We test stabilised antennas, camera gimbals and inertial units for ships and vehicles, and rent time on other people's rigs to do it.
We want our own product: a six-axis hexapod motion platform with electric drives, to use and to sell.

1. Volume: 40 a year.
2. Payload: 200 kg on the table.
3. Motion from mid height, each alone: surge and sway ±130 mm, heave ±90 mm, roll and pitch ±12°, yaw ±18°.
4. Speed: 200 mm/s in heave, 30°/s in roll and pitch.
5. Repeatability: 0.2 mm at the table.
6. Mounting face: plain, at least 700 mm across. Each customer drills his own pattern anywhere on it.
7. Loading: table face no higher than 1,100 mm when lowered.
8. Floor space: 1.4 m x 1.4 m, bolted down with M16 anchors.
9. Mass: 220 kg at most without payload, for our shop crane.
10. Supply: 220 V AC, 4.5 kW of rated motor power in all. Our control cabinet stands apart. Its two cables end in MIL-DTL-38999 series III plugs, shell size 25: power with 37 contacts, signals with 61. The frame needs its own protective earth terminal.
11. Power failure: the load stays where it is. On restart the platform knows its position without moving.
12. Control failure: a drive that runs on at full speed must not end in metal hitting metal, and the table must not collapse. Replacing bearings afterwards is acceptable.
13. Care: used indoors, greased at most twice a year, without dismantling.
14. Service: one leg can be exchanged on site, with the table propped, without pulling cables out of the frame.
15. Cost: parts and labour under 15,000 euros, without the cabinet.

---

**1. What the motion asks of a leg**

I design for ±150 mm, ±100 mm, ±15° and ±20°, which leaves margin on every axis.

- Stroke: lowered, each leg is 745 mm between pins and runs 318 mm sideways, so it rises √(745² − 318²) = 674 mm. Raised by 200 mm it measures √(874² + 318²) = 930 mm. The stroke is 185 mm.
- Speed: heave at 200 mm/s asks 200 × 874/930 = 188 mm/s of a leg. Tilting at 30°/s asks at most 0.52 × 325 = 170 mm/s.
- Force: level and lowered, payload and table (about 269 kg) put 269 × 9.81 / (6 × 0.904) = 490 N on each leg. In the worst pose I estimate 2.0 kN, to be tested.

**2. A motor in line with its screw**

A motor beside the barrel, with a belt, would make the leg shorter. But a broken belt parts the brake from the screw, and the load drops. In line, the lowered table still stands at 983 mm, so I accept the length.

A 750 W servo gives 2.39 N m, 7.1 N m at peak, at 3,000 rpm. On a 5 mm lead at 0.9 efficiency:

- rated thrust is 2.39 × 2π × 0.9 / 0.005 = 2.7 kN, and peak 8.0 kN;
- speed is 3,000 × 5 / 60 = 250 mm/s.

A 10 mm lead would halve the rated thrust to 1.35 kN, under the worst pose. The 3.2 N m brake holds 3.2 × 2π / 0.005 = 4.0 kN. A multi-turn absolute encoder removes homing.

**3. Thrust that goes round the motor**

Four tie rods of 10 mm join the lower fork to the barrel's foot and clamp the bearing housing there. At the 4.6 mm undercuts of their M6 ends, peak thrust gives 8,030 / (4 × 16.6) = 121 MPa, and at the barrel a run into the front sleeve gives 19,000 / (4 × 16.6) = 286 MPa, so they are 42CrMo4. Tightening preload and fatigue are not in these sums and are still to be worked out. They leave 100.3 mm across the corners. The motor is therefore ordered with its flange turned to 99 mm, a special I accept to keep the barrel 90 mm square.

Two 7202 bearings, back to back, locate the screw. A preloaded nut drives a piston and a 55 mm chromed tube. A key stops the piston turning, so the leg's twist is freed in a 3203 bearing at the rod's head.

**4. Joints that all stand square**

Spherical rod ends are cheap, but table tilt adds to the leg's own swing and uses up their angle. Cross joints take two forks and four bearings each. I use a post that swivels in a 3206 bearing, with a 20 mm pin through its eye. All twelve housings then sit on flat faces and share one design, which serves the cost.

The upper posts are bent most, as a tilted table brings a leg to about 39° from its post. At peak thrust, where the post enters its bearing 58 mm from the pin, that gives 8,030 × sin 39° × 58 / 2,307 = 127 MPa, plus 14 MPa of compression. With a sharp shoulder there, I choose 7075-T6. The notch and fatigue must be calculated before release, and the shoulder given a radius if they ask for one.

The price is that a leg in line with its swivel locks the joint. The controller must keep shift/150 mm + tilt/15° + yaw/20° at or below 1.

**5. Running into the ends**

A polyurethane sleeve sits 6.5 mm beyond each end of the stroke, so the piston has 198 mm between them. Above 199 mm a leg could pass through its lower swivel's axis, and at 238 mm the table could collapse in yaw. With both sleeves pressed solid the travel is 223 mm.

Two Hall switches per leg trip first. Their lines conduct while the leg is clear, so a broken core also stops it.

**6. A light base with flat seats**

A 20 mm steel plate 1.2 m across would weigh π × 0.6² × 0.02 × 7,850 = 178 kg. I weld 80 x 40 x 2 mm tube into a hexagon with a three-armed brace (one rail has a 5 mm wall, for the socket plate's threads), and face the three 11 mm decks together after stress relief. The feet are 8 mm plate with 18 mm anchor holes.

**7. A table to drill anywhere**

The table is a solid aluminium disc, 800 x 40 mm, screwed from below to three blocks. Its top has no holes.

The thickness comes from the customers' holes. An M8 thread 12 mm deep, about what the table's own screws have, needs 12 + 4 + 2 = 18 mm with its run-out and the drill's point. A 24 mm table would be solid for only 4 mm above the 18 screws and 11 mm above the six dowels. At 40 mm these are 20 and 27 mm, and the points of the screws' own holes take 2 mm of that.

**8. Leads that move only in one loop**

Each leg has power, encoder and limit leads of 9, 6.5 and 4.5 mm. A clamp grips them just under their plugs. They hang in one free loop of about 440 mm to a gland in the base, then lie still inside the rails. A pin under each lower post stops the swivel before it winds them up.

**Making, at 40 a year**

- Rails and brace: sawn, mitred tube. Decks and feet: laser-cut plate. No casting patterns.
- Barrel: extruded, because 240 pieces share one section with bore, keyway and board slot; then broached, honed and anodised.
- Housings, posts, pistons and rods: turned, with undercuts behind the threads. Threaded rings: turned.
- Pins: turned, case-hardened and ground.
- Forks, blocks, front caps and table: milled 6061.
- Lead clamps: printed PA12, as their three bores would be slow to mill.
- Bought: motors, screws, couplings, bearings, wipers, dry bushes, glands, plugs and sockets.

**Assembly and service**

1. Weld the base, relieve it, face and bore the decks, add the earth stud, paint.
2. Fit glands and draw the leads in through them while the decks are still open; fit the socket plate.
3. Build the six lower swivels and screw them down.
4. Build each leg from the screw outwards: piston, rod, bearing housing, barrel, motor, tie rods, fork, limit board, front cap, upper fork.
5. Pin each leg to its post, plug it in, clamp its leads and prop it.
6. Lower the three blocks into their forks, one at a time, and pin them.
7. Lower the table and fit its 18 screws from below.
8. To exchange a leg, raise the table and prop it, take out the leg's upper pin and draw the leg in. Then release three plugs, one clamp and the lower pin. The pins' plain ends are set in retaining compound, which has to be broken first.
9. To grease a ball nut, drive the leg 56.5 mm out, take the screw out of the barrel's port and reach the nipple through it.

**Check against the brief**

1. Volume: met; only the barrel needs a die.
2. Payload 200 kg: 2.7 kN rated against an estimated 2.0 kN; to be tested.
3. Motion: met, ±150 mm, ±100 mm, ±15° and ±20°, each alone. Combined moves are limited by the controller's rule.
4. Speed: met, 250 mm/s per leg against 188 and 170.
5. Repeatability: to be tested. Each post has 0.4 mm of end play on its pin, but across the leg, so its length is unaffected. The play of the pin, swivel and twist bearings does act along the leg, and has to be added up against the 0.2 mm.
6. Mounting face: met, 800 mm, with holes up to 18 mm deep anywhere, enough for M8 threads. Deeper holes have to miss the screws and dowels below.
7. Height: met, 983 mm.
8. Floor space: met, about 1,230 mm over the feet.
9. Mass: my first budget was 160 kg; the pieces add up to about 204 kg, 54 kg of it the table. Not shown yet: 16 kg is left for leads, welds and paint, whose masses I still have to add; to be weighed.
10. Supply: met, 6 × 750 W = 4.5 kW; both sockets and an M6 earth stud are on the rear corner.
11. Power failure: 4.0 kN of brake against an estimated 2.0 kN; to be tested. Position after restart: met.
12. Control failure: missed at the upper and lower swivels, to be tested at the sleeves. At peak thrust a sleeve sees about 19 kN, or 22 kN with the load's weight behind it, which squeezes it by 10.6 mm; metal would meet at 16 mm. Both forces are over the screw bearings' 18 kN static rating, so these bearings are changed afterwards. The margin to the lower swivel's axis is 1 mm, and a squeezed sleeve uses it up. Nothing mechanical guards the upper swivels; they rely on the controller. Before any platform is released to run, a monitor separate from it must therefore read all six encoders, and take the torque off the drives and drop the brakes before any leg comes into line with a swivel. How early it has to trip must be worked out from the legs' stopping distance.
13. Greasing: only the ball nuts need it, each through a port closed by one screw; the interval is to be tested.
14. Leg exchange: no cable leaves the frame; how easily the glued pins come out on site is to be tested.
15. Cost: not costed; parts and labour must be priced against the 15,000 euros before release. Six like legs, twelve like swivel housings, direct drive, stock bearings and a tube base serve it.

The model lacks the separate monitor.

design.py (build123d, millimetres) builds the pieces and their assembly, and ends with product, the parts list, where each made piece names the folder of its shop programs. Its other words: bodies: what moves as one, the first standing still; joins: how the copies of a body hold; joints: a tree, each at 0 in the pose drawn; stops: copies that meet at the end of a range; loops: pins that close a linkage; couples: gears, screws, belts and cables; cables: drawn only; order: each copy with the way it comes from, and how far; show: about six seconds of the product at work; carries: the load of its use; yearly: how many are made in a year; spec: the ratings, loads, sizes and flows of such a product; drives: what moves each axis; tools: tool points with their payload. Part 1 of 3:

FILE: design.py
"""Six-axis hexapod motion platform: welded base, six inline ball-screw cylinders, twelve swivel joints and a round table."""
import math

from build123d import *


def tan(degrees):
    return math.tan(math.radians(degrees))


def polar(radius, degrees):
    return radius * math.cos(math.radians(degrees)), radius * math.sin(math.radians(degrees))


def square_of(half):
    return [(half, half), (-half, half), (-half, -half), (half, -half)]


# ---- Fits and standard holes
EDGE = 0.5  # lead-in on bores, spigots and shaft ends, and the break on edges that a hand meets
SEAT_EDGE = 0.25  # lead-in of a bearing seat behind a thread's core
SPIGOT_PLAY = 0.04
PITCH = {3: 0.5, 4: 0.7, 5: 0.8, 6: 1, 8: 1.25}
CLEARANCE = {4: 4.5, 5: 5.5, 6: 6.6, 8: 9}
COUNTERBORE = {5: (10, 5.4), 8: (15, 8.6)}  # diameter and depth for ISO 4762
FINE_PITCH, RELIEF_W = 1.5, 3
RELIEF_OUTSIDE, RELIEF_INSIDE = 2.3, 0.5  # a relief's diameter under or over its thread's
SMALL_DOWEL_D, SMALL_DOWEL_L = 6, 16  # m6, pressed into H7
# Every screw, dome nut and made thread is set with medium-strength threadlocker, save the earth stud, whose nut locks itself

# ---- Base: a hexagon of rectangular tube with a three-arm brace, decked and footed at its corners
TUBE_W, TUBE_H, TUBE_R = 40, 80, 5
TUBE_WALL = 2
SIDE_R, CORNER_R, DECK_R, FOOT_R = 414, 600, 400, 655  # from the centre to each edge
MITRE = 30
FOOT_T, DECK_T, DECK_EDGE = 8, 11, 1.5  # the three decks are faced in one plane on the welded, stress-relieved base
PLATE_TIP_R = 2  # blunts the points of decks and feet
FOOT_CORNER, ANCHOR_D, ANCHOR_R, ANCHOR_HALF = 10, 18, 635, 79  # anchors M16; it stands by itself, and is shimmed and bolted down to run
HATCH_FROM, HATCH_TO, HATCH_MARGIN, HATCH_CORNER = 425, 572, 22, 15  # hatch in each foot, for welding and wiring
RAIL_SLOT_L, RAIL_SLOT_H, RAIL_SLOT_R, RAIL_SLOT_X, RAIL_SLOT_Z = 90, 46, 15, 352, -9  # cable ways
VENT_D, VENT_Z = 6, 25  # behind each brace arm; it vents the brace through rail, cable way and hatch for welding and stress relief
GLAND_X, GLAND_THREAD, GLAND_HOLE_D, GLAND_WINDOW_D = 45, 32, 32.5, 50  # a gland M32 x 1.5 for each leg in the cross rails
GLAND_FLATS, GLAND_L, GLAND_THREAD_L, GLAND_NUT_FLATS, GLAND_NUT_T = 40, 24, 12, 38, 7
TUBE_Z = FOOT_T + TUBE_H / 2
DECK_Z = FOOT_T + TUBE_H
SIDES = (0, 120, 240)


def half_width(radius, inset=0):
    """Half the width of a corner of the base at that distance from the centre."""
    return (SIDE_R - inset - radius / 2) / math.cos(math.radians(MITRE))


LONG_RAIL_L = 2 * (CORNER_R - TUBE_W / 2 - (SIDE_R - TUBE_W / 2) / 2) / math.cos(math.radians(MITRE))
CORNER_RAIL_L = 2 * half_width(CORNER_R - TUBE_W / 2, TUBE_W / 2)
CROSS_RAIL_L = 2 * half_width(DECK_R + TUBE_W / 2, TUBE_W)
BRACE_L = SIDE_R - TUBE_W

# ---- Socket plate and earth stud on the rear corner; the stud and the plate's seat are masked against the paint
SOCKET_RAIL_WALL, SOCKET_RAIL_R = 5, 6  # thick enough for its threads
WINDOW_L, WINDOW_H, WINDOW_R = 104, 46, 10
PLATE_L, PLATE_H, PLATE_T, PLATE_R = 150, 64, 4, 4
PLATE_SCREW_X, PLATE_SCREW_Y = 68, 24
PLATE_SCREWS = [(i * PLATE_SCREW_X, j * PLATE_SCREW_Y) for i in (-1, 1) for j in (-1, 1)]
EARTH_AT = (108, 0)
STUD_D, STUD_L, STUD_FLANGE_D, STUD_FLANGE_T = 6, 16, 14, 3  # stud-welded to the bare rail; the earth wire's lug goes between its flange and the plain washer
EARTH_WASHER, EARTH_LOCK_WASHER = (6.4, 12, 1.6), (6.4, 14, 1.5)  # ISO 7089, and DIN 6796 pressed flat by 0.3, which makes up for settling
POWER_X, SIGNAL_X = 30, -30  # both plugs pass between the anchor bolts
# MIL-DTL-38999 series III wall receptacle, shell 25, with a backshell that grips the leads and their screens
SOCKET_FLANGE, SOCKET_FLANGE_T, SOCKET_HOLE_PITCH, SOCKET_HOLE_D = 46, 2.5, 38.1, 3.9
SOCKET_D, SOCKET_REACH, SOCKET_BODY_D, SOCKET_BACK, SOCKET_CUTOUT = 41.3, 22.5, 37, 30, 38
SOCKET_SCREWS = [(x + u, v) for x in (POWER_X, SIGNAL_X) for u, v in square_of(SOCKET_HOLE_PITCH / 2)]

# ---- Swivel, the same at all twelve leg ends; z = 0 is the pin's centre
SWIVEL_FACE, SWIVEL_D, SWIVEL_T = -42, 134, 20
SWIVEL_SEAT = SWIVEL_FACE - SWIVEL_T
SWIVEL_SCREWS, SWIVEL_PCD = 6, 108
LOWER_CLOCK, UPPER_CLOCK = 15, 30  # turn of the screw circles
SWIVEL_MOUTH_D, SWIVEL_MOUTH_Z = 76, -48
SWIVEL_BODY_D, SWIVEL_PLAY, SWIVEL_END, SWIVEL_WEB_D, SWIVEL_LIP_D = 76, 0.1, -91, 42, 55
SWIVEL_BEARING = (30, 62, 23.8)  # 3206: bore, outside, width
SWIVEL_BEARING_TOP = -58
SWIVEL_BEARING_Z = SWIVEL_BEARING_TOP - SWIVEL_BEARING[2]
SWIVEL_MIDDLE = SWIVEL_BEARING_TOP - SWIVEL_BEARING[2] / 2
SWIVEL_THREAD, SWIVEL_RING_BORE, RING_T, RING_HOLE_D, RING_HOLE_DEPTH = 64, 52, 9, 3, 4  # threaded ring for a pin spanner
SWIVEL_RELIEF = (SWIVEL_THREAD + RELIEF_INSIDE, SWIVEL_BEARING_Z + EDGE - RELIEF_W, SWIVEL_BEARING_Z + EDGE)
SWIVEL_OUTSIDE = [(SWIVEL_BODY_D - SWIVEL_PLAY, SWIVEL_END, SWIVEL_SEAT), (SWIVEL_D, SWIVEL_SEAT, SWIVEL_FACE, EDGE, 1)]
SWIVEL_INSIDE = [(SWIVEL_THREAD, SWIVEL_END, SWIVEL_RELIEF[2]), (SWIVEL_BEARING[1], SWIVEL_RELIEF[2], SWIVEL_BEARING_TOP, SEAT_EDGE, 0),
                 (SWIVEL_LIP_D, SWIVEL_BEARING_TOP, SWIVEL_BEARING_TOP + 1, 0, 0), (SWIVEL_WEB_D, SWIVEL_BEARING_TOP + 1, SWIVEL_MOUTH_Z), (SWIVEL_MOUTH_D, SWIVEL_MOUTH_Z, SWIVEL_FACE)]
STOP_R, STOP_GROOVE_W, STOP_GROOVE_DEPTH, STOP_PIN_PROUD, SWIVEL_SWING = 28, 7, 6, 6, 150  # a pin under each lower post runs in an arc of its housing
STOP_ARC = SWIVEL_SWING - math.degrees((STOP_GROOVE_W - SMALL_DOWEL_D) / 2 / STOP_R)
SWIVEL_DOWEL, SWIVEL_DOWEL_SLIP_D, SWIVEL_DOWEL_DEPTH = polar(SWIVEL_PCD / 2, 180 / SWIVEL_SCREWS), 6.1, 9  # between two screws; it clocks that arc on the deck

# ---- Post: a domed eye with two cheeks on a hollow shank
POST_D, CHEEK_Y, BOSS_D, BOSS_Y = 70, 18, 46, 23
POST_HEAD_Z, POST_SHOULDER_D, POST_END = -47, 39, -95
POST_BORE_D, POST_BORE_TOP = 18, -52
POST_RELIEF = (SWIVEL_BEARING[0] - RELIEF_OUTSIDE, SWIVEL_BEARING_Z + 1 - RELIEF_W, SWIVEL_BEARING_Z + 1)
POST_OUTSIDE = [(SWIVEL_BEARING[0], POST_END, SWIVEL_BEARING_TOP, 1, 0), (POST_SHOULDER_D, SWIVEL_BEARING_TOP, POST_HEAD_Z), (POST_D, POST_HEAD_Z, 0, EDGE, 0)]
POST_NUT = (30, 44, 10.9)  # GUK 30: thread, outside, width
NEEDLE = (20, 26, 20)  # HK2020
NEEDLE_SEAT_D = NEEDLE[1] - 0.03  # R6, which closes a drawn cup to size in light metal
NEEDLE_CUP = (NEEDLE[0] + 0.03, NEEDLE[1] + 0.05, NEEDLE[2])  # inside its needles once fitted, outside as sold
THRUST_WASHER, WASHER_SINK = (22, 38, 1.5), 1.15  # EGW20, glued into the post with its lining toward the ear
WASHER_SEAT_D = THRUST_WASHER[1] + 0.2

# ---- Pin and forks
EAR_W, EAR_OUT, EAR_BLEND = 46, 35, 8
END_PLAY = 0.4  # of a post between its ears, for two glue lines and the scatter of the widths; it lies across the leg and leaves its length alone
EAR_IN = BOSS_Y - WASHER_SINK + THRUST_WASHER[2] + END_PLAY / 2
EAR_RAMP, EAR_RAMP_ANGLE = 2, 30  # leads each ear's tip over its washer
PIN_D, PIN_HEAD_D, PIN_HEAD_T, PIN_PCD = NEEDLE[0], 44, 8, 30
PIN_PLAY = 0.005  # h5, in eyes reamed H7; the plain end is set with retaining compound
PIN_SCREWS = [polar(PIN_PCD / 2, 90 * k) for k in range(4)]
PIN_THREAD_DEPTH, PIN_DRILL_DEPTH = 8.7, 10  # blind, so that the ear's thrust face is unbroken
PIN_NECK_D, PIN_NECK_R = PIN_D - 0.8, 1  # round run-out for the grinding wheel
PIN_OUTSIDE = [(PIN_D - PIN_PLAY, -EAR_OUT, EAR_OUT, 1, 0), (PIN_HEAD_D, EAR_OUT, EAR_OUT + PIN_HEAD_T)]
FORK_PLATE_Z, FORK_PLATE_T = 44, 12
FORK_THROAT, FORK_BASE_T, FORK_CORNER, FORK_SET_SCREW_Z = 43, 21, 8, -54
FORK_BOTTOM = -FORK_THROAT - FORK_BASE_T
SET_SCREW_L = 10

# ---- Leg; stations run along it from the lower pin
LEG_LENGTH, LEG_PLANE, LOWER_X, UPPER_HALF = 745, 316, 395, 77  # each leg stands in an upright plane beside a long rail
# It is parked at the start of its stroke, and has the overrun to stop in before each buffer. Over 199 between the buffers, a leg could pass through its lower swivel's axis;
# at 238 the table would collapse in yaw, and with both buffers pressed solid the travel is 223
STROKE, OVERRUN, LEAD = 185, 6.5, 5
BARREL_W, BARREL_CORNER = 90, 7
TIE_D, TIE_HALF, TIE_HOLE_D = 10, 39, 6.4
TIE_TOP_L, TIE_BOTTOM_L, TIE_RELIEF_D, TIE_RELIEF_W = 25, 18, 4.6, 2  # M6 ends
TIE_FLATS, TIE_FLAT_L, TIE_FLAT_Z = 9, 10, 9  # for a spanner
CAGE_Z = FORK_PLATE_Z + FORK_PLATE_T
MOTOR_FACE = 229
TIE_L = MOTOR_FACE - CAGE_Z
TIE_OUTSIDE = [(6, -TIE_BOTTOM_L, 0, 0.7, 0), (TIE_D, 0, TIE_L, 0.2, 0.2), (6, TIE_L, TIE_L + TIE_TOP_L, 0, 0.7)]
TIE_RELIEFS = [(TIE_RELIEF_D, -TIE_RELIEF_W, 0), (TIE_RELIEF_D, TIE_L, TIE_L + TIE_RELIEF_W)]
FLANGE_W, FLANGE_T, FLANGE_CORNER = 92, 11, 8
BARREL_Z, BARREL_TOP, CAP_T = MOTOR_FACE + FLANGE_T, 645, 14
CAP_Z = BARREL_TOP - CAP_T
BARREL_L = CAP_Z - BARREL_Z
CAP_SCREW_HALF, PORT_D, COUPLING_PORT, CLOCK_PORT, GREASE_PORT = 35, 10, 278, 309, 422
PLUG_SEAT_D, PLUG_SEAT_DEPTH, PLUG_SCREW_L = 11, 2.5, 6  # a button head screw shuts the grease port

# Servo motor of 80 frame: pilot 70, four M5 on a circle of 90, shaft 19 x 35. A stock flange is 105 to 109 over its corners and the tie rods leave 100.3, so it is ordered
# with the corners turned off and holes of 5.5. The screws' heads still seat all round, and each lug bears 100 N at most: the leg's thrust goes by the tie rods
MOTOR_W, MOTOR_L, MOTOR_FLANGE_T, MOTOR_ACROSS, MOTOR_COVER_W, MOTOR_COVER_L = 80, 170, 8, 99, 76, 30
MOTOR_FLUTE_HALF, MOTOR_FLUTE_R, MOTOR_SEAMS = 37, 13, (-105, -123)
MOTOR_PILOT_D, MOTOR_PILOT_L, MOTOR_PCD, SHAFT_D, SHAFT_L = 70, 3, 90, 19, 35
MOTOR_SCREWS = [polar(MOTOR_PCD / 2, 45 + 90 * k) for k in range(4)]
ROTOR = [(SHAFT_D, -150, -95), (42, -95, -25), (SHAFT_D, -25, SHAFT_L)]
MOTOR_TORQUE, MOTOR_PEAK, MOTOR_RPM, SCREW_EFFICIENCY = 2.39, 7.1, 3000, 0.9

# Disc coupling with a keyed clamp hub at each end; both shafts reach into its spacer
COUPLING_Z, COUPLING_D, COUPLING_L, COUPLING_HUB, COUPLING_THROAT = 235, 44, 48, 15.5, 25
CLAMP_SLIT, CLAMP_L, CLAMP_OFFSET, CLAMP_SEAT, CLAMP_HEAD_D, CLAMP_SCREW_L = 1.5, 10, 16, 5, 7.5, 16
CLAMP_ZS = (CLAMP_L / 2, COUPLING_L - CLAMP_L / 2)
COUPLING_CLOCK = 23  # points the upper clamp screw at the barrel's port
SHAFT_KEY_L, MOTOR_KEY, SCREW_KEY = 14, (6, 3.5, 243), (4, 2.5, 275)  # DIN 6885 A: width and height, depth of the seat, station
KEYWAY_ROOM = 0.3

# Inside of the barrel, a profile whose bore and keyway are broached; the bore is then honed to H8
BORE_D, INNER_D, REGISTER_D, REGISTER_L, REGISTER_PLAY = 72, 71.4, 73, 8, 0.08
KEYWAY_W, KEYWAY_TO = 10.05, 40.2
# Lightening void with a slot for the limit board, which lies on two ledges by its bare edges; the wall stands back 1 from its tracks and vias
VOID = [(41.5, 15), (41.5, 16.2), (42.5, 16.2), (42.5, 27.8), (41.5, 27.8), (41.5, 29), (39.5, 29), (39.5, 27.5), (28.5, 27.5), (35.5, 16.5), (39.5, 16.5), (39.5, 15)]
VOIDS = [[(i * p[k], j * p[1 - k]) for p in VOID][::i * j * (1 - 2 * k)] for i in (1, -1) for j in (1, -1) for k in (0, 1)]
TIE_THREAD_DEPTH, CAP_THREAD_DEPTH = 17, 14
PAD = [(42.5, 16.5), (42.5, 27.5), *VOID[8:10]]
PAD_T, PAD_SQUEEZE = 5, 1  # the front cap presses this rubber pad onto the board's end, and the board onto the flange, with about 30 N
BOARD_L, BOARD_W, BOARD_T, BOARD_X, BOARD_Y = BARREL_L - PAD_T + PAD_SQUEEZE, 13.6, 1.6, VOID[0][0], 22
BOARD_Z, BOARD_PLUG_Z = BARREL_Z + BOARD_L / 2, CAP_Z - 20  # the plug lies just under the pad
WIRE_HOLE_D, WIRE_HOLE_X = 8, 36  # from the board's void to the limit socket; the motor covers its other end

# Three keyed sockets on the leg's underside, M17 x 1, M12 x 1 and M8 x 1, each with an angled plug
# Thread; the socket's foot on the leg; the plug's diameter and the length of its tail; the lead's diameter and its place in the gland
POWER = (17, (MOTOR_W / 2, -12, 200), 21, 35, 9, 7.5)
ENCODER = (12, (MOTOR_W / 2, 9, 180), 15, 28, 6.5, -2)
LIMIT = (8, (FLANGE_W / 2, BOARD_Y, MOTOR_FACE + FLANGE_T / 2), 10, 22, 4.5, -9.25)
SOCKET_FOOT, SOCKET_PROUD, SOCKET_SHANK_L, ELBOW = 2, 10, 5, 23

# Strain relief on the leg: a bracket on the fork's plate carries two jaws that grip the three leads just under their plugs
BRACKET_Y, BRACKET_T, BRACKET_FROM, BRACKET_FOOT_W, BRACKET_CORNER = 4, 6, 42, 36, 3
BRACKET_SCREWS, BRACKET_THREAD_DEPTH = [(FORK_PLATE_Z + FORK_PLATE_T / 2, side * 10) for side in (-1, 1)], 11.5
JAW_Z, JAW_L, JAW_W, JAW_T = 139, 18, 68, (MOTOR_W - BARREL_W) / 2 + ELBOW - BRACKET_T
JAW_X, JAW_SCREWS = BARREL_W / 2 + BRACKET_T + JAW_T, [(0, side * 27) for side in (-1, 1)]
JAW_SQUEEZE, JAW_FLARE = 0.5, 2  # screwed shut, each bore is that much under its lead, and its mouths are rounded
BRACKET_SIDE = [(BRACKET_FROM, BRACKET_FOOT_W / 2), (JAW_Z - JAW_L / 2, JAW_W / 2), (JAW_Z + JAW_L / 2, JAW_W / 2)]
BRACKET = [(x, -y) for x, y in BRACKET_SIDE] + BRACKET_SIDE[::-1]

# Buffer: a polyurethane sleeve of 55 Shore D, 2.1 kN a mm, stretched onto a spigot at each end of the bore
# A leg at full speed (13 J) squeezes it by 3.5 coasting, 5 at rated thrust and 8.9 at peak thrust (19 kN), or 10.6 with the load's weight behind that (22 kN).
# It has room to bulge until 12.6, and metal would meet at 16. After a crash at peak thrust the 7202 pair, good for 18 kN, is changed
BUFFER_D, BUFFER_BORE, BUFFER_T, BUFFER_SPIGOT_D, BUFFER_SPIGOT_L = 69, 60, 30, 61, 4

# Bearing housing, in one piece with the flange that takes the motor and the tie rods; z = 0 on the barrel's end
PILOT_DEPTH, CHAMBER_D, HOUSING_LIP_D, HOUSING_LIP_T, HOUSING_NECK_D, HOUSING_NECK_L, WINDOW_D = 4, 64, 30, 5, 55, 14, 16  # the neck guides the buffer, as the rod does the other
SCREW_BEARING, SCREW_BEARING_Z = (15, 35, 11), 294  # a matched pair of 7202, back to back
SCREW_SHOULDER = SCREW_BEARING_Z + 2 * SCREW_BEARING[2]
LOCK_THREAD, LOCK_RING_BORE = 42, 31
BUFFER_SEAT, HOUSING_SEAT = SCREW_SHOULDER - BARREL_Z, SCREW_BEARING_Z - BARREL_Z
HOUSING_L = BUFFER_SEAT + HOUSING_NECK_L
HOUSING_RELIEF = (LOCK_THREAD + RELIEF_INSIDE, SCREW_SHOULDER - BARREL_Z - EDGE, SCREW_SHOULDER - BARREL_Z - EDGE + RELIEF_W)
HOUSING_OUTSIDE = [(REGISTER_D - REGISTER_PLAY, 0, REGISTER_L - EDGE, 0, (REGISTER_D - REGISTER_PLAY - INNER_D) / 2), (INNER_D, REGISTER_L - EDGE, BUFFER_SEAT),
                   (BUFFER_SPIGOT_D, BUFFER_SEAT, BUFFER_SEAT + BUFFER_SPIGOT_L), (HOUSING_NECK_D, BUFFER_SEAT + BUFFER_SPIGOT_L, HOUSING_L)]
HOUSING_INSIDE = [(MOTOR_PILOT_D, -FLANGE_T, PILOT_DEPTH - FLANGE_T), (CHAMBER_D, PILOT_DEPTH - FLANGE_T, HOUSING_SEAT - HOUSING_LIP_T), (HOUSING_LIP_D, HOUSING_SEAT - HOUSING_LIP_T, HOUSING_SEAT),
                  (SCREW_BEARING[1], HOUSING_SEAT, HOUSING_RELIEF[1]), (LOCK_THREAD, HOUSING_RELIEF[1], HOUSING_L)]
CLOCK_SEAT_R, CLOCK_THREAD_DEPTH = 35, 11.5
SCREW_NUT = (15, 24, 8.6)  # GUK 15: thread, outside, width

# The rod is a tube; piston and head each screw into it on a land, and seat on its end face
ROD_THREAD, ROD_PILOT_D, ROD_PILOT_L, LAND_L, SPIGOT_L, ROD_THREAD_L, ROD_EDGE = 50, 50.5, 4, 3, 15, 19, 0.3
LAND_D = ROD_PILOT_D - SPIGOT_PLAY
LAND_EDGE, PILOT_EDGE = (LAND_D - ROD_THREAD) / 2, (ROD_PILOT_D - ROD_THREAD) / 2

# Ball screw SFS2005 and piston
SCREW_D, SCREW_END_D, SCREW_FROM, SCREW_THREAD_Z, SCREW_TO, SCREW_TIP = 20, 12, 266, 284, 613, 624.5  # as a buffer is met, piston and rod end are still 18 from the tip and its guide
NUT_D, NUT_L, NUT_FLANGE_D, NUT_FLANGE_T, NUT_FLATS, NUT_PCD = 36, 40, 58, 10, 44, 47
NUT_HOLE_ANGLES, NUT_PORT_ANGLE, NUT_PORT_R, NUT_PORT_DEPTH = (-45, 0, 45, 135, 180, 225), 22.5, 28.5, 7  # DIN 69051 form B
NUT_CLOCK = 270 - NUT_PORT_ANGLE  # turns the nipple in the nut's port toward the barrel's grease port
NUT_SCREWS, NUT_THREAD_DEPTH = [polar(NUT_PCD / 2, NUT_CLOCK + a) for a in NUT_HOLE_ANGLES], 11.5
GUIDE_D, GUIDE_T, GUIDE_BORE, GUIDE_VENTS, GUIDE_VENT_D, GUIDE_VENT_R = 47.6, 8, 12.1, 3, 6, 16
CLIP_GROOVE_D, CLIP_D, CLIP_T, CLIP_Z = 9, 18.5, 1.1, SCREW_TO + GUIDE_T + 0.1
PISTON_Z = BARREL_Z + BUFFER_SEAT + BUFFER_T + OVERRUN
PISTON_L, SKIRT_D, SKIRT_L = 36, 59, 18
PISTON_TOP = PISTON_L + SPIGOT_L
PISTON_RELIEF = (ROD_THREAD - RELIEF_OUTSIDE, PISTON_L + LAND_L, PISTON_L + LAND_L + RELIEF_W)
PISTON_OUTSIDE = [(INNER_D, 0, PISTON_L), (LAND_D, PISTON_L, PISTON_RELIEF[1], 0, LAND_EDGE), (ROD_THREAD, PISTON_RELIEF[1], PISTON_TOP, 0, 1)]
PISTON_INSIDE = [(SKIRT_D, 0, SKIRT_L), (NUT_D, SKIRT_L, PISTON_TOP)]
BAND_D, BAND_T, BAND_W, BAND_PLAY, BAND_ZS = 71.9, 1.55, 5.6, 0.2, (1.5, 28.7)
BAND_GROOVES = [(BAND_D - 2 * BAND_T, z, z + BAND_W + BAND_PLAY) for z in BAND_ZS]
KEY_L, KEY_W, KEY_H, KEY_FLOOR, KEY_Z, KEY_PLAY = 18, 10, 8.8, 31, PISTON_L / 2, 0.05
MAGNET_D, MAGNET_T, MAGNET_FLOOR, MAGNET_Z, MAGNET_ANGLE, MAGNET_SEAT_D = 10, 3, 32, PISTON_L / 2, 30, 10.1
NIPPLE_D, NIPPLE_T, NIPPLE_SHANK_L, NIPPLE_WAY_D, NIPPLE_Z = 8, 2.5, 5.5, 9, SKIRT_L - NUT_FLANGE_T / 2  # with the leg 56.5 out, a needle nozzle reaches it through the grease port
LIMIT_BEYOND = 10.5  # a Hall switch of 5 to 10 mT trips 9.9 to 7.2 before the magnet's south pole faces it: 3.2 or more before the buffer, and the drive stops in 2.6
LIMIT_STATIONS = [PISTON_Z + MAGNET_Z + s for s in (-LIMIT_BEYOND, STROKE + LIMIT_BEYOND)]

# Rod, and the head whose flats tighten both its threads; in head and rod end z = 0 is the root of the flats
ROD_D, ROD_TOP, HEAD_FLATS, ROD_END_GAP = 55, 665, 46, 0.5
ROD_PLAY, ROD_BORE, HEAD_COLLAR = 0.05, 48, 3
ROD_Z = PISTON_Z + PISTON_L
ROD_L = ROD_TOP - HEAD_COLLAR - ROD_Z
ROD_OUTSIDE = [(ROD_D - ROD_PLAY, 0, ROD_L, ROD_EDGE, ROD_EDGE)]
ROD_INSIDE = [(ROD_PILOT_D, 0, ROD_PILOT_L, ROD_EDGE, 0), (ROD_THREAD, ROD_PILOT_L, ROD_THREAD_L, PILOT_EDGE, 0), (ROD_BORE, ROD_THREAD_L, ROD_L - ROD_THREAD_L, 0, 0),
              (ROD_THREAD, ROD_L - ROD_THREAD_L, ROD_L - ROD_PILOT_L, 0, PILOT_EDGE), (ROD_PILOT_D, ROD_L - ROD_PILOT_L, ROD_L, 0, ROD_EDGE)]
ROD_RELIEFS = [(ROD_THREAD + RELIEF_INSIDE, z, z + RELIEF_W) for z in (ROD_THREAD_L - RELIEF_W, ROD_L - ROD_THREAD_L)]
END_TOP = LEG_LENGTH + FORK_BOTTOM - ROD_TOP
HEAD_TOP, HEAD_END = END_TOP - ROD_END_GAP, -HEAD_COLLAR - SPIGOT_L
TWIST_BEARING, HEAD_LIP_D, HEAD_LIP_T = (17, 40, 17.5), 34, 4  # 3203
TWIST_BEARING_TOP = HEAD_TOP - HEAD_LIP_T
TWIST_BEARING_Z = TWIST_BEARING_TOP - TWIST_BEARING[2]
HEAD_INNER_RELIEF = (LOCK_THREAD + RELIEF_INSIDE, TWIST_BEARING_Z + EDGE - RELIEF_W, TWIST_BEARING_Z + EDGE)
HEAD_RELIEF = (ROD_THREAD - RELIEF_OUTSIDE, -HEAD_COLLAR - LAND_L - RELIEF_W, -HEAD_COLLAR - LAND_L)
HEAD_OUTSIDE = [(ROD_THREAD, HEAD_END, HEAD_RELIEF[2], 1, 0), (LAND_D, HEAD_RELIEF[2], -HEAD_COLLAR, LAND_EDGE, 0), (ROD_D - ROD_PLAY, -HEAD_COLLAR, HEAD_TOP, ROD_EDGE, EDGE)]  # the front cap slides off over it
HEAD_INSIDE = [(LOCK_THREAD, HEAD_END, HEAD_INNER_RELIEF[2]), (TWIST_BEARING[1], HEAD_INNER_RELIEF[2], TWIST_BEARING_TOP, SEAT_EDGE, 0), (HEAD_LIP_D, TWIST_BEARING_TOP, HEAD_TOP)]
END_STUD_D, END_STUD_L, END_SHOULDER_D, END_COLLAR_D, END_TIP, TWIST_NUT = 20, 20, 23, 32, -16, (17, 28, 8.7)  # GUK 17
END_SOCKET, END_SOCKET_DEPTH, END_DRILL_DEPTH = 10, 9, 12  # for a hexagon key between the fork's ears
END_OUTSIDE = [(TWIST_BEARING[0], END_TIP, TWIST_BEARING_TOP, 0.7, 0), (END_SHOULDER_D, TWIST_BEARING_TOP, TWIST_BEARING_TOP + 1, 0.2, 0),
               (END_COLLAR_D, TWIST_BEARING_TOP + 1, END_TOP), (END_STUD_D, END_TOP, END_TOP + END_STUD_L, 0, 1)]
END_RELIEFS = [(TWIST_NUT[0] - 1.6, TWIST_BEARING_Z - 1, TWIST_BEARING_Z + 1), (END_STUD_D - RELIEF_OUTSIDE, END_TOP, END_TOP + RELIEF_W)]

# Front cap, z = 0 on the barrel's end
CAP_NOSE = ROD_Z + STROKE + OVERRUN + BUFFER_T - CAP_Z
CAP_TIP = CAP_NOSE - BUFFER_SPIGOT_L
BUSH_D, BUSH_L, BUSH_PRESS, CAP_LAND_D = 60, 25, 0.08, 56  # a wrapped bush that runs dry, 55 x 60 x 25
WIPER_D, WIPER_CASE, WIPER_T, WIPER_PRESS, WIPER_GRIP = 65, 5, 7, 0.2, 0.6
BUSH_Z = CAP_T - WIPER_T - 1 - BUSH_L  # pressed in through the wiper's seat
CAP_INSIDE = [(CAP_LAND_D, CAP_TIP, BUSH_Z, EDGE, 0), (BUSH_D, BUSH_Z, CAP_T - WIPER_T, 0, EDGE), (WIPER_D, CAP_T - WIPER_T, CAP_T, 0, EDGE)]
CAP_OUTSIDE = [(BUFFER_SPIGOT_D, CAP_TIP, CAP_NOSE), (INNER_D, CAP_NOSE, EDGE - REGISTER_L, EDGE, 0), (REGISTER_D - REGISTER_PLAY, EDGE - REGISTER_L, 0, 0, 0)]

# ---- Table and its three blocks
TABLE_D, TABLE_T, TABLE_EDGE = 800, 40, 1.5  # a solid plate, which the user taps to suit the load; holes 18 deep, with the drill's point, clear the screws below
BLOCK_L, BLOCK_W, BLOCK_T, BLOCK_CORNER, BLOCK_RIM_R = 292, SWIVEL_D, 46, 10, TABLE_D / 2 - 1
BLOCK_SCREW_X, BLOCK_SCREW_Y = 134, 48  # clear of the swivels, so that the table comes off by itself
BLOCK_SCREWS = [(i * BLOCK_SCREW_X, j * BLOCK_SCREW_Y) for i in (-1, 0, 1) for j in (-1, 1)]
BLOCK_DOWELS, DOWEL_D, DOWEL_L, DOWEL_HOLE_DEPTH = [(-BLOCK_SCREW_X, 0), (BLOCK_SCREW_X, 0)], 8, 24, 13  # m6, pressed into H7 in the table
DOWEL_SLIP_D, DOWEL_SLOT_L = DOWEL_D + 0.05, 10  # in the block one slips into a hole, the other into a slot
BLOCK_POCKET_X, BLOCK_POCKET_L, BLOCK_POCKET_W, BLOCK_POCKET_R, BLOCK_POCKET_DEPTH = 68, 106, 114, 16, 22  # under the table
BLOCK_THREAD_DEPTH = 16

# ---- Where things stand
LOWER_Z = DECK_Z + DECK_T - SWIVEL_SEAT
LEAN = math.degrees(math.asin((LOWER_X - UPPER_HALF) / LEG_LENGTH))
UPPER_Z = LOWER_Z + LEG_LENGTH * math.cos(math.radians(LEAN))
BLOCK_Z = UPPER_Z - SWIVEL_SEAT
TABLE_Z = BLOCK_Z + BLOCK_T
SEAT_HALF, SEAT_R, _ = (Rot(0, 0, 120) * Pos(LOWER_X, -LEG_PLANE)).position
SWIVEL_HOLES = [polar(SWIVEL_PCD / 2, 360 / SWIVEL_SCREWS * k) for k in range(SWIVEL_SCREWS)]


def screw_circle(x, y, clock):
    return [(x + u, y + v) for u, v in (polar(SWIVEL_PCD / 2, clock + 360 / SWIVEL_SCREWS * k) for k in range(SWIVEL_SCREWS))]


DECK_SEATS = [(hand * SEAT_HALF, SEAT_R) for hand in (-1, 1)]
DECK_HOLES = [p for hand in (-1, 1) for p in screw_circle(hand * SEAT_HALF, SEAT_R, -hand * LOWER_CLOCK)]
BLOCK_SEATS = [(hand * UPPER_HALF, 0) for hand in (-1, 1)]
BLOCK_HOLES = [p for x, y in BLOCK_SEATS for p in screw_circle(x, y, UPPER_CLOCK)]

SECTORS = [Rot(0, 0, side) for side in SIDES]
HANDS = [(sector, hand) for sector in SECTORS for hand in (-1, 1)]
LOWER_POSTS = [sector * Pos(hand * LOWER_X, -LEG_PLANE, LOWER_Z) * Rot(0, 0, 90 + 90 * hand) for sector, hand in HANDS]
LEGS = [post * Rot(0, LEAN, 0) for post in LOWER_POSTS]
UPPER_FORKS = [leg * Pos(0, 0, LEG_LENGTH) for leg in LEGS]
UPPER_POSTS = [fork * Rot(0, 180 - LEAN, 0) for fork in UPPER_FORKS]
POSTS = LOWER_POSTS + UPPER_POSTS
SEATS = [post * Rot(0, 0, -hand * LOWER_CLOCK) for post, (_, hand) in zip(LOWER_POSTS, HANDS)] + [post * Rot(0, 0, UPPER_CLOCK) for post in UPPER_POSTS]
PINS = [fork * Rot(90, 0, 0) for fork in LEGS + UPPER_FORKS]
BLOCKS = [sector * Pos(0, -LEG_PLANE, BLOCK_Z) for sector in SECTORS]
DECK_DOWELS = [tuple((seat * Pos(SWIVEL_DOWEL)).position)[:2] for seat in SEATS[3:5]]  # the rear deck's two seats
CORNERS = [sector * Rot(0, 0, -120 * hand) for sector, hand in HANDS]  # the corner of the base that each leg stands on
GLANDS = [corner * Pos(hand * GLAND_X, DECK_R, TUBE_Z) * Rot(90, 0, 0) for corner, (_, hand) in zip(CORNERS, HANDS)]
PANEL = Plane((0, CORNER_R, TUBE_Z), x_dir=(-1, 0, 0), z_dir=(0, 1, 0)).location

UP = (Align.CENTER, Align.CENTER, Align.MIN)
DOWN = (Align.CENTER, Align.CENTER, Align.MAX)


# ---- Sketches and features that several pieces share
def wall(steps, inside=False):
    """Corners (radius, z) of a turned wall. A step is (diameter, from, to), then its two chamfers if they differ from EDGE."""
    out, points = -1 if inside else 1, []
    for k, (d, low, high, *edges) in enumerate(steps):
        below, above = edges or (EDGE, EDGE)
        below *= k == 0 or out * (d - steps[k - 1][0]) > 0
        above *= k == len(steps) - 1 or out * (d - steps[k + 1][0]) > 0
        points += [(d / 2 - out * below, low), (d / 2, low + below), (d / 2, high - above), (d / 2 - out * above, high)]
    return points[:1] + [p for before, p in zip(points, points[1:]) if math.dist(p, before) > 1e-6]


def turned(outside, inside=None):
    """Half section of a turned piece."""
    bore = wall(inside, True) if inside else [(0, outside[0][1]), (0, outside[-1][2])]
    with BuildSketch(Plane.XZ) as section:
        Polygon(*wall(outside), *bore[::-1], align=None)
    return section.sketch


def groove(floor_d, low, high, depth):
    """Half section of a groove; the depth runs from its floor, outward if it is positive."""
    with BuildSketch(Plane.XZ) as section:
        with Locations((floor_d / 2 + depth / 2, (low + high) / 2)):
            Rectangle(abs(depth), high - low)
    return section.sketch


def tube_section(thickness=TUBE_WALL, corner=TUBE_R):
    with BuildSketch(Plane.YZ) as section:
        RectangleRounded(TUBE_W, TUBE_H, corner)
        RectangleRounded(TUBE_W - 2 * thickness, TUBE_H - 2 * thickness, corner - thickness, mode=Mode.SUBTRACT)
    return section.sketch


def mitred_tube(length, *section):
    """A tube along X whose longer side faces +Y."""
    extrude(tube_section(*section), amount=length / 2 + TUBE_W, both=True)
    for end in (-1, 1):
        split(bisect_by=Plane((end * length / 2, 0, 0), z_dir=(-end, tan(MITRE), 0)))


def blind(d, depth):
    Cylinder(d / 2, depth, align=DOWN, mode=Mode.SUBTRACT)


def drill_depth(size, depth):
    return depth + 3 * PITCH[size]


def tapped(size, depth):
    blind(size, depth)
    blind(size - PITCH[size], drill_depth(size, depth))


def counterbored(size, depth):
    blind(*COUNTERBORE[size])
    blind(CLEARANCE[size], depth)


def lead_in(d):
    Cone(d / 2, d / 2 + EDGE, EDGE, align=DOWN, mode=Mode.SUBTRACT)


def facing(angle, radius, z):
    """A plane that looks outward from the Z axis."""
    return Plane((*polar(radius, angle), z), x_dir=(0, 0, 1), z_dir=(*polar(1, angle), 0))


def underside(x, y, z):
    """A plane on the side of a leg that looks down and inward."""
    return Plane((x, y, z), x_dir=(0, 0, 1), z_dir=(1, 0, 0))


def key_seat(shaft_d, key, origin=0):
    """The plane of a key seat's floor, on the side opposite the coupling's slits."""
    _, depth, station = key
    return facing(270, shaft_d / 2 - depth, station - origin)


def fork_ears(root, blend=0):
    """Two round-ended ears from that height to the pin, bored in line; the one toward -Y is tapped for the pin's head."""
    toward = math.copysign(1, root)
    tip, ramp = -toward * EAR_W / 2, toward * EAR_RAMP / tan(EAR_RAMP_ANGLE)
    with BuildPart() as part:
        with BuildSketch(Plane.XZ.offset(EAR_IN), Plane.XZ.offset(-EAR_OUT)):
            Circle(EAR_W / 2)
            with Locations((0, root / 2)):
                Rectangle(EAR_W, abs(root))
            if blend:
                with Locations((0, root - toward * blend / 2)):
                    Rectangle(EAR_W + 2 * blend, blend)
                with Locations(*[(side * (EAR_W / 2 + blend), root - toward * blend) for side in (-1, 1)]):
                    Circle(blend, mode=Mode.SUBTRACT)
            Circle(PIN_D / 2, mode=Mode.SUBTRACT)
        extrude(amount=EAR_OUT - EAR_IN)
        with BuildSketch(Plane.YZ):
            Polygon((-EAR_IN - EAR_RAMP, tip), (EAR_IN + EAR_RAMP, tip), (EAR_IN, tip + ramp), (-EAR_IN, tip + ramp), align=None)
        extrude(amount=EAR_W / 2, both=True, mode=Mode.SUBTRACT)
        with Locations(Plane.XZ.offset(EAR_OUT)):
            lead_in(PIN_D)
            with Locations(*PIN_SCREWS):
                blind(5, PIN_THREAD_DEPTH)
                blind(5 - PITCH[5], PIN_DRILL_DEPTH)
    return part.part


# ---- Base
def make_long_rail():
    with BuildPart() as part:
        mitred_tube(LONG_RAIL_L)
        with BuildSketch(Plane.XZ):
            with Locations((-RAIL_SLOT_X, RAIL_SLOT_Z), (RAIL_SLOT_X, RAIL_SLOT_Z)):
                RectangleRounded(RAIL_SLOT_L, RAIL_SLOT_H, RAIL_SLOT_R)
            with Locations((0, VENT_Z)):
                Circle(VENT_D / 2)
        extrude(amount=TUBE_W, mode=Mode.SUBTRACT)
    return part.part


def make_corner_rail():
    with BuildPart() as part:
        mitred_tube(CORNER_RAIL_L)
    return part.part


def make_socket_rail():
    with BuildPart() as part:
        mitred_tube(CORNER_RAIL_L, SOCKET_RAIL_WALL, SOCKET_RAIL_R)
        with BuildSketch(Plane.XZ):
            RectangleRounded(WINDOW_L, WINDOW_H, WINDOW_R)
        extrude(amount=TUBE_W, both=True, mode=Mode.SUBTRACT)
        with Locations(Plane((0, TUBE_W / 2, 0), x_dir=(-1, 0, 0), z_dir=(0, 1, 0))):
            with Locations(*PLATE_SCREWS):
                blind(4, TUBE_W / 2)
    return part.part


def make_cross_rail():
    with BuildPart() as part:
        mitred_tube(CROSS_RAIL_L)
        for d, side in ((GLAND_HOLE_D, -1), (GLAND_WINDOW_D, 1)):
            with BuildSketch(Plane.XZ):
                with Locations((-GLAND_X, 0), (GLAND_X, 0)):
                    Circle(d / 2)
            extrude(amount=side * TUBE_W, mode=Mode.SUBTRACT)
    return part.part


def make_brace_arm():
    with BuildPart() as part:
        extrude(tube_section(), amount=BRACE_L)
        for side in (-1, 1):
            split(bisect_by=Plane((0, 0, 0), z_dir=(1, side * tan(MITRE), 0)))
    return part.part


def corner_outline(inner, outer, inset=0):
    return [(-half_width(inner, inset), inner), (half_width(inner, inset), inner), (half_width(outer, inset), outer), (-half_width(outer, inset), outer)]


def make_deck():
    with BuildPart() as part:
        with BuildSketch() as plan:
            Polygon(*corner_outline(DECK_R, CORNER_R), align=None)
            fillet(plan.vertices(), PLATE_TIP_R)
        extrude(amount=DECK_T)
        chamfer(part.edges().group_by(Axis.Z)[-1], DECK_EDGE)
        chamfer(part.edges().group_by(Axis.Z)[0], EDGE)
        with Locations((0, 0, DECK_T)):
            with Locations(*DECK_SEATS):
                Hole(SWIVEL_BODY_D / 2)
                lead_in(SWIVEL_BODY_D)
            with Locations(*DECK_HOLES):
                Hole(8 / 2)
            with Locations(*DECK_DOWELS):
                blind(SMALL_DOWEL_D, SMALL_DOWEL_L / 2 + EDGE)
                lead_in(SMALL_DOWEL_D)
    return part.part


def make_foot():
    with BuildPart() as part:
        with BuildSketch() as plan:
            Polygon(*corner_outline(DECK_R, FOOT_R), align=None)
            fillet(plan.vertices().group_by(Axis.Y)[-1], FOOT_CORNER)
            fillet(plan.vertices().group_by(Axis.Y)[0], PLATE_TIP_R)
            with Locations((-ANCHOR_HALF, ANCHOR_R), (ANCHOR_HALF, ANCHOR_R)):
                Circle(ANCHOR_D / 2, mode=Mode.SUBTRACT)
        extrude(amount=FOOT_T)
        with BuildSketch() as hatch:
            Polygon(*corner_outline(HATCH_FROM, HATCH_TO, HATCH_MARGIN), align=None)
            fillet(hatch.vertices(), HATCH_CORNER)
        extrude(amount=FOOT_T, mode=Mode.SUBTRACT)
        chamfer(part.edges().filter_by(Plane.XY), EDGE)
    return part.part


def make_socket_plate():
    with BuildPart() as part:
        with BuildSketch():
            RectangleRounded(PLATE_L, PLATE_H, PLATE_R)
        extrude(amount=PLATE_T)
        with Locations((POWER_X, 0), (SIGNAL_X, 0)):
            Hole(SOCKET_CUTOUT / 2)
        with Locations(*SOCKET_SCREWS):
            Hole(3 / 2)
        with Locations(*PLATE_SCREWS):
            Hole(CLEARANCE[4] / 2)
    return part.part


# ---- Swivel joints
def make_swivel_housing():
    with BuildPart() as part:
        revolve(turned(SWIVEL_OUTSIDE, SWIVEL_INSIDE), Axis.Z)
        revolve(groove(*SWIVEL_RELIEF, -1), Axis.Z, mode=Mode.SUBTRACT)
        with Locations(*[(x, y, SWIVEL_FACE) for x, y in SWIVEL_HOLES]):
            counterbored(8, SWIVEL_T)
        with BuildSketch(Plane.XY.offset(SWIVEL_MOUTH_Z)):
            with BuildLine(mode=Mode.PRIVATE) as arc:
                CenterArc((0, 0), STOP_R, -STOP_ARC, 2 * STOP_ARC)
            SlotArc(arc.edge(), STOP_GROOVE_W)
        extrude(amount=-STOP_GROOVE_DEPTH, mode=Mode.SUBTRACT)
        with Locations(Plane((*SWIVEL_DOWEL, SWIVEL_SEAT), z_dir=(0, 0, -1))):
            blind(SWIVEL_DOWEL_SLIP_D, SWIVEL_DOWEL_DEPTH)
            lead_in(SWIVEL_DOWEL_SLIP_D)
    return part.part


def ring_holes(thread, bore):
    return [(k * (thread + bore - FINE_PITCH) / 4, 0) for k in (-1, 1)]


def threaded_ring(thread, bore):
    with BuildPart() as part:
        revolve(turned([(thread, 0, RING_T, 1, 1)], [(bore, 0, RING_T, 0.3, 0.3)]), Axis.Z)
        with Locations(*[(x, y, RING_T) for x, y in ring_holes(thread, bore)]):
            blind(RING_HOLE_D, RING_HOLE_DEPTH)
    return part.part


def make_swivel_ring():
    return threaded_ring(SWIVEL_THREAD, SWIVEL_RING_BORE)


def make_lock_ring():
    return threaded_ring(LOCK_THREAD, LOCK_RING_BORE)


def make_upper_post():
    with BuildPart() as part:
        with BuildSketch(Plane.XZ):
            with BuildLine():
                Polyline((0, POST_D / 2), (0, POST_END), *wall(POST_OUTSIDE))
                CenterArc((0, 0), POST_D / 2, 0, 90)
            make_face()
        revolve(axis=Axis.Z)
        revolve(groove(*POST_RELIEF, 2), Axis.Z, mode=Mode.SUBTRACT)
        with Locations(Plane((0, 0, POST_END), z_dir=(0, 0, -1))):
            blind(POST_BORE_D, POST_BORE_TOP - POST_END)
            lead_in(POST_BORE_D)
        for angle in (90, 270):
            with BuildSketch(facing(angle, CHEEK_Y, 0)):
                Rectangle(-2 * SWIVEL_FACE, 2 * POST_D)
                Circle(BOSS_D / 2, mode=Mode.SUBTRACT)
            extrude(amount=POST_D / 2, mode=Mode.SUBTRACT)
            with Locations(facing(angle, POST_D / 2, 0)):
                blind(BOSS_D, POST_D / 2 - BOSS_Y)
                blind(WASHER_SEAT_D, POST_D / 2 - BOSS_Y + WASHER_SINK)
                blind(NEEDLE_SEAT_D, POST_D / 2)
            with Locations(facing(angle, BOSS_Y - WASHER_SINK, 0)):
                lead_in(NEEDLE_SEAT_D)
    return part.part


def make_lower_post():
    with BuildPart() as part:
        add(make_upper_post())
        with Locations(Plane((STOP_R, 0, POST_HEAD_Z), z_dir=(0, 0, -1))):
            blind(SMALL_DOWEL_D, SMALL_DOWEL_L - STOP_PIN_PROUD + EDGE)
            lead_in(SMALL_DOWEL_D)
    return part.part


def make_pin():
    with BuildPart() as part:
        revolve(turned(PIN_OUTSIDE), Axis.Z)
        with BuildSketch(Plane.XZ):
            with Locations((PIN_NECK_D / 2, EAR_OUT - PIN_NECK_R)):
                SlotOverall(4 * PIN_NECK_R, 2 * PIN_NECK_R, align=(Align.MIN, Align.CENTER))
        revolve(axis=Axis.Z, mode=Mode.SUBTRACT)
        with Locations(*[(x, y, EAR_OUT + PIN_HEAD_T) for x, y in PIN_SCREWS]):
            counterbored(5, PIN_HEAD_T)
            lead_in(COUNTERBORE[5][0])
    return part.part


# ---- Cylinder
def make_lower_fork():
    with BuildPart() as part:
        with BuildSketch(Plane.XY.offset(FORK_PLATE_Z)):
            RectangleRounded(BARREL_W, BARREL_W, BARREL_CORNER)
            with Locations(*square_of(TIE_HALF)):
                Circle(TIE_HOLE_D / 2, mode=Mode.SUBTRACT)
        extrude(amount=FORK_PLATE_T)
        add(fork_ears(FORK_PLATE_Z, EAR_BLEND))
        with Locations(underside(BARREL_W / 2, BRACKET_Y, 0)):
            with Locations(*BRACKET_SCREWS):
                tapped(5, BRACKET_THREAD_DEPTH)
    return part.part


def make_lead_bracket():
    """X runs along the leg from its lower pin."""
    with BuildPart() as part:
        with BuildSketch() as plan:
            Polygon(*BRACKET, align=None)
            fillet(plan.vertices(), BRACKET_CORNER)
        extrude(amount=BRACKET_T)
        with Locations(*BRACKET_SCREWS):
            Hole(CLEARANCE[5] / 2)
        with Locations((JAW_Z, 0)):
            with Locations(*JAW_SCREWS):
                Hole(4 / 2)
    return part.part

def make_lead_clamp():
    """One of two like jaws, which meet at z = 0."""
    with BuildPart() as part:
        with BuildSketch():
            RectangleRounded(JAW_L, JAW_W, BRACKET_CORNER)
        extrude(amount=-JAW_T)
        with Locations(*JAW_SCREWS):
            Hole(CLEARANCE[4] / 2)
        for _, (_, y, _), _, _, lead, _ in (POWER, ENCODER, LIMIT):
            with BuildSketch(Plane.XY.shift_origin((0, BRACKET_Y - y, 0))):
                Rectangle(JAW_L, (lead - JAW_SQUEEZE) / 2 + JAW_FLARE / 2, align=(Align.CENTER, Align.MIN))
                with Locations((0, (lead - JAW_SQUEEZE) / 2)):
                    RectangleRounded(JAW_L + JAW_FLARE / 2, JAW_T, JAW_FLARE, align=(Align.CENTER, Align.MIN), mode=Mode.SUBTRACT)
            revolve(axis=Axis((0, BRACKET_Y - y, 0), (1, 0, 0)), mode=Mode.SUBTRACT)
    return part.part


def make_tie_rod():
    with BuildPart() as part:
        revolve(turned(TIE_OUTSIDE), Axis.Z)
        for relief in TIE_RELIEFS:
            revolve(groove(*relief, 1), Axis.Z, mode=Mode.SUBTRACT)
        with Locations(facing(0, TIE_FLATS / 2, TIE_FLAT_Z), facing(180, TIE_FLATS / 2, TIE_FLAT_Z)):
            Box(TIE_FLAT_L, TIE_D, TIE_D, align=UP, mode=Mode.SUBTRACT)
    return part.part


def make_bearing_housing():
    with BuildPart() as part:
        with BuildSketch():
            RectangleRounded(FLANGE_W, FLANGE_W, FLANGE_CORNER)
        extrude(amount=-FLANGE_T)
        revolve(turned(HOUSING_OUTSIDE), Axis.Z)
        with BuildSketch(Plane.XZ):
            Polygon((0, -FLANGE_T), *wall(HOUSING_INSIDE, True), (0, HOUSING_L), align=None)
        revolve(axis=Axis.Z, mode=Mode.SUBTRACT)
        revolve(groove(*HOUSING_RELIEF, -1), Axis.Z, mode=Mode.SUBTRACT)
        with Locations(*square_of(TIE_HALF)):
            blind(TIE_HOLE_D, FLANGE_T)
        with Locations(*MOTOR_SCREWS):
            blind(5, FLANGE_T)
        with Locations((WIRE_HOLE_X, BOARD_Y)):
            blind(WIRE_HOLE_D, FLANGE_T)
        with Locations(underside(FLANGE_W / 2, BOARD_Y, -FLANGE_T / 2)):
            blind(LIMIT[0], SOCKET_SHANK_L + 1.5)
            blind(LIMIT[0] - 1, FLANGE_W / 2 - WIRE_HOLE_X)
        with Locations(facing(180, BORE_D / 2, COUPLING_PORT - BARREL_Z)):
            blind(WINDOW_D, BORE_D / 2)
        with Locations(facing(180, CLOCK_SEAT_R, CLOCK_PORT - BARREL_Z)):
            Cylinder(PORT_D / 2, PORT_D, align=UP, mode=Mode.SUBTRACT)
            tapped(5, CLOCK_THREAD_DEPTH)
    return part.part


def make_barrel():
    with BuildPart() as part:
        with BuildSketch():
            RectangleRounded(BARREL_W, BARREL_W, BARREL_CORNER)
            Circle(BORE_D / 2, mode=Mode.SUBTRACT)
            Rectangle(KEYWAY_W, KEYWAY_TO, align=(Align.CENTER, Align.MIN), mode=Mode.SUBTRACT)
            for void in VOIDS:
                Polygon(*void, align=None, mode=Mode.SUBTRACT)
        extrude(amount=BARREL_L)
        for end, half, size, depth in ((Plane((0, 0, 0), z_dir=(0, 0, -1)), TIE_HALF, 6, TIE_THREAD_DEPTH), (Plane.XY.offset(BARREL_L), CAP_SCREW_HALF, 5, CAP_THREAD_DEPTH)):
            with Locations(end):
                blind(REGISTER_D, REGISTER_L)
                lead_in(REGISTER_D)
                with Locations(*square_of(half)):
                    tapped(size, depth)
        with Locations(*[facing(180, BARREL_W / 2, port - BARREL_Z) for port in (COUPLING_PORT, CLOCK_PORT)]):
            blind(PORT_D, BARREL_W / 2)
        with Locations(facing(270, BARREL_W / 2, GREASE_PORT - BARREL_Z)):
            blind(PLUG_SEAT_D, PLUG_SEAT_DEPTH)
            blind(6, BARREL_W / 2)
    return part.part


def make_front_cap():
    with BuildPart() as part:
        with BuildSketch():
            RectangleRounded(BARREL_W, BARREL_W, BARREL_CORNER)
        extrude(amount=CAP_T)
        revolve(turned(CAP_OUTSIDE), Axis.Z)
        with BuildSketch(Plane.XZ):
            Polygon((0, CAP_TIP), *wall(CAP_INSIDE, True), (0, CAP_T), align=None)
        revolve(axis=Axis.Z, mode=Mode.SUBTRACT)
        with Locations(*[(x, y, CAP_T) for x, y in square_of(CAP_SCREW_HALF)]):
            counterbored(5, CAP_T)
    return part.part


def make_buffer():
    with BuildPart() as part:
        revolve(turned([(BUFFER_D, 0, BUFFER_T, 0, 0)], [(BUFFER_BORE, 0, BUFFER_T)]), Axis.Z)
    return part.part


def make_limit_board():
    with BuildPart() as part:
        Box(BOARD_L, BOARD_W, BOARD_T, align=UP)
    return part.part


def make_board_pad():
    with BuildPart() as part:
        with BuildSketch():
            Polygon(*PAD, align=None)
        extrude(amount=PAD_T)
    return part.part


# ---- Piston and rod
def make_piston():
    with BuildPart() as part:
        revolve(turned(PISTON_OUTSIDE, PISTON_INSIDE), Axis.Z)
        revolve(groove(*PISTON_RELIEF, 2), Axis.Z, mode=Mode.SUBTRACT)
        for band in BAND_GROOVES:
            revolve(groove(*band, BAND_T), Axis.Z, mode=Mode.SUBTRACT)
        with Locations(*[Plane((x, y, SKIRT_L), z_dir=(0, 0, -1)) for x, y in NUT_SCREWS]):
            tapped(6, NUT_THREAD_DEPTH)
        with BuildSketch(facing(90, KEY_FLOOR, KEY_Z)):
            SlotOverall(KEY_L, KEY_W)
        extrude(amount=KEY_H, mode=Mode.SUBTRACT)
        with Locations(facing(MAGNET_ANGLE, BORE_D / 2, MAGNET_Z)):
            blind(MAGNET_SEAT_D, BORE_D / 2 - MAGNET_FLOOR)
        with Locations(facing(270, BORE_D / 2, NIPPLE_Z)):
            blind(NIPPLE_WAY_D, BORE_D / 2)
    return part.part


def make_key():
    with BuildPart() as part:
        with BuildSketch():
            SlotOverall(KEY_L - KEY_PLAY, KEY_W - KEY_PLAY)
        extrude(amount=KEY_H)
    return part.part


def make_tip_guide():
    with BuildPart() as part:
        revolve(turned([(GUIDE_D, 0, GUIDE_T, 1, 1)], [(GUIDE_BORE, 0, GUIDE_T)]), Axis.Z)
        with PolarLocations(GUIDE_VENT_R, GUIDE_VENTS):
            Hole(GUIDE_VENT_D / 2)
    return part.part


def make_rod():
    with BuildPart() as part:
        revolve(turned(ROD_OUTSIDE, ROD_INSIDE), Axis.Z)
        for relief in ROD_RELIEFS:
            revolve(groove(*relief, -1), Axis.Z, mode=Mode.SUBTRACT)
    return part.part


def make_rod_head():
    with BuildPart() as part:
        revolve(turned(HEAD_OUTSIDE, HEAD_INSIDE), Axis.Z)
        revolve(groove(*HEAD_RELIEF, 2), Axis.Z, mode=Mode.SUBTRACT)
        revolve(groove(*HEAD_INNER_RELIEF, -1), Axis.Z, mode=Mode.SUBTRACT)
        with Locations(facing(90, HEAD_FLATS / 2, ROD_D / 2), facing(270, HEAD_FLATS / 2, ROD_D / 2)):
            Box(ROD_D, ROD_D, ROD_D, align=UP, mode=Mode.SUBTRACT)
    return part.part


def make_rod_end():
    with BuildPart() as part:
        revolve(turned(END_OUTSIDE), Axis.Z)
        for relief in END_RELIEFS:
            revolve(groove(*relief, 2), Axis.Z, mode=Mode.SUBTRACT)
        with Locations((0, 0, END_TOP + END_STUD_L)):
            blind(END_SOCKET, END_DRILL_DEPTH)
        with BuildSketch(Plane.XY.offset(END_TOP + END_STUD_L)):
            RegularPolygon(END_SOCKET / 2 + 0.05, 6, major_radius=False)
        extrude(amount=-END_SOCKET_DEPTH, mode=Mode.SUBTRACT)
    return part.part


def make_upper_fork():
    with BuildPart() as part:
        with Locations((0, 0, -FORK_THROAT)):
            Box(EAR_W, 2 * EAR_OUT, FORK_BASE_T, align=DOWN)
        fillet(part.edges().group_by(Axis.Z)[0].filter_by(Axis.X), FORK_CORNER)
        Hole(END_STUD_D / 2, -FORK_BOTTOM)
        with Locations(Plane((0, 0, FORK_BOTTOM), z_dir=(0, 0, -1))):
            lead_in(END_STUD_D)
        with Locations(facing(180, EAR_W / 2, FORK_SET_SCREW_Z)):
            blind(5, EAR_W / 2)
        add(fork_ears(-FORK_THROAT))
    return part.part


# ---- Table
def make_upper_block():
    with BuildPart() as part:
        with BuildSketch() as plan:
            Rectangle(BLOCK_L, BLOCK_W)
            with Locations((0, LEG_PLANE)):
                Circle(BLOCK_RIM_R, mode=Mode.INTERSECT)
            fillet(plan.vertices(), BLOCK_CORNER)
        extrude(amount=BLOCK_T)
        chamfer(part.edges().filter_by(Plane.XY), EDGE)
        with Locations(Plane((0, 0, 0), x_dir=(1, 0, 0), z_dir=(0, 0, -1))):
            with Locations(*BLOCK_SEATS):
                Hole(SWIVEL_BODY_D / 2)
                lead_in(SWIVEL_BODY_D)
            with Locations(*BLOCK_HOLES):
                tapped(8, BLOCK_THREAD_DEPTH)
            with Locations(*BLOCK_SCREWS):
                counterbored(8, BLOCK_T)
        with Locations((*BLOCK_DOWELS[0], BLOCK_T)):
            blind(DOWEL_SLIP_D, DOWEL_HOLE_DEPTH)
            lead_in(DOWEL_SLIP_D)
        with BuildSketch(Plane.XY.offset(BLOCK_T)):
            with Locations(BLOCK_DOWELS[1]):
                SlotOverall(DOWEL_SLOT_L, DOWEL_SLIP_D)
        extrude(amount=-DOWEL_HOLE_DEPTH, mode=Mode.SUBTRACT)
        with BuildSketch(Plane.XY.offset(BLOCK_T)):
            with Locations((-BLOCK_POCKET_X, 0), (BLOCK_POCKET_X, 0)):
                RectangleRounded(BLOCK_POCKET_L, BLOCK_POCKET_W, BLOCK_POCKET_R)
        extrude(amount=-BLOCK_POCKET_DEPTH, mode=Mode.SUBTRACT)
    return part.part


def on_table(points):
    """Points of the three blocks, on the table."""
    return [tuple((block * Pos(p)).position)[:2] for block in BLOCKS for p in points]


def make_table():
    with BuildPart() as part:
        Cylinder(TABLE_D / 2, TABLE_T, align=UP)
        chamfer(part.edges().group_by(Axis.Z)[-1], TABLE_EDGE)
        chamfer(part.edges().group_by(Axis.Z)[0], EDGE)
        with Locations(*[Plane(p, z_dir=(0, 0, -1)) for p in on_table(BLOCK_SCREWS)]):
            tapped(8, BLOCK_THREAD_DEPTH)
        with Locations(*[Plane(p, z_dir=(0, 0, -1)) for p in on_table(BLOCK_DOWELS)]):
            blind(DOWEL_D, DOWEL_HOLE_DEPTH)
            lead_in(DOWEL_D)
    return part.part
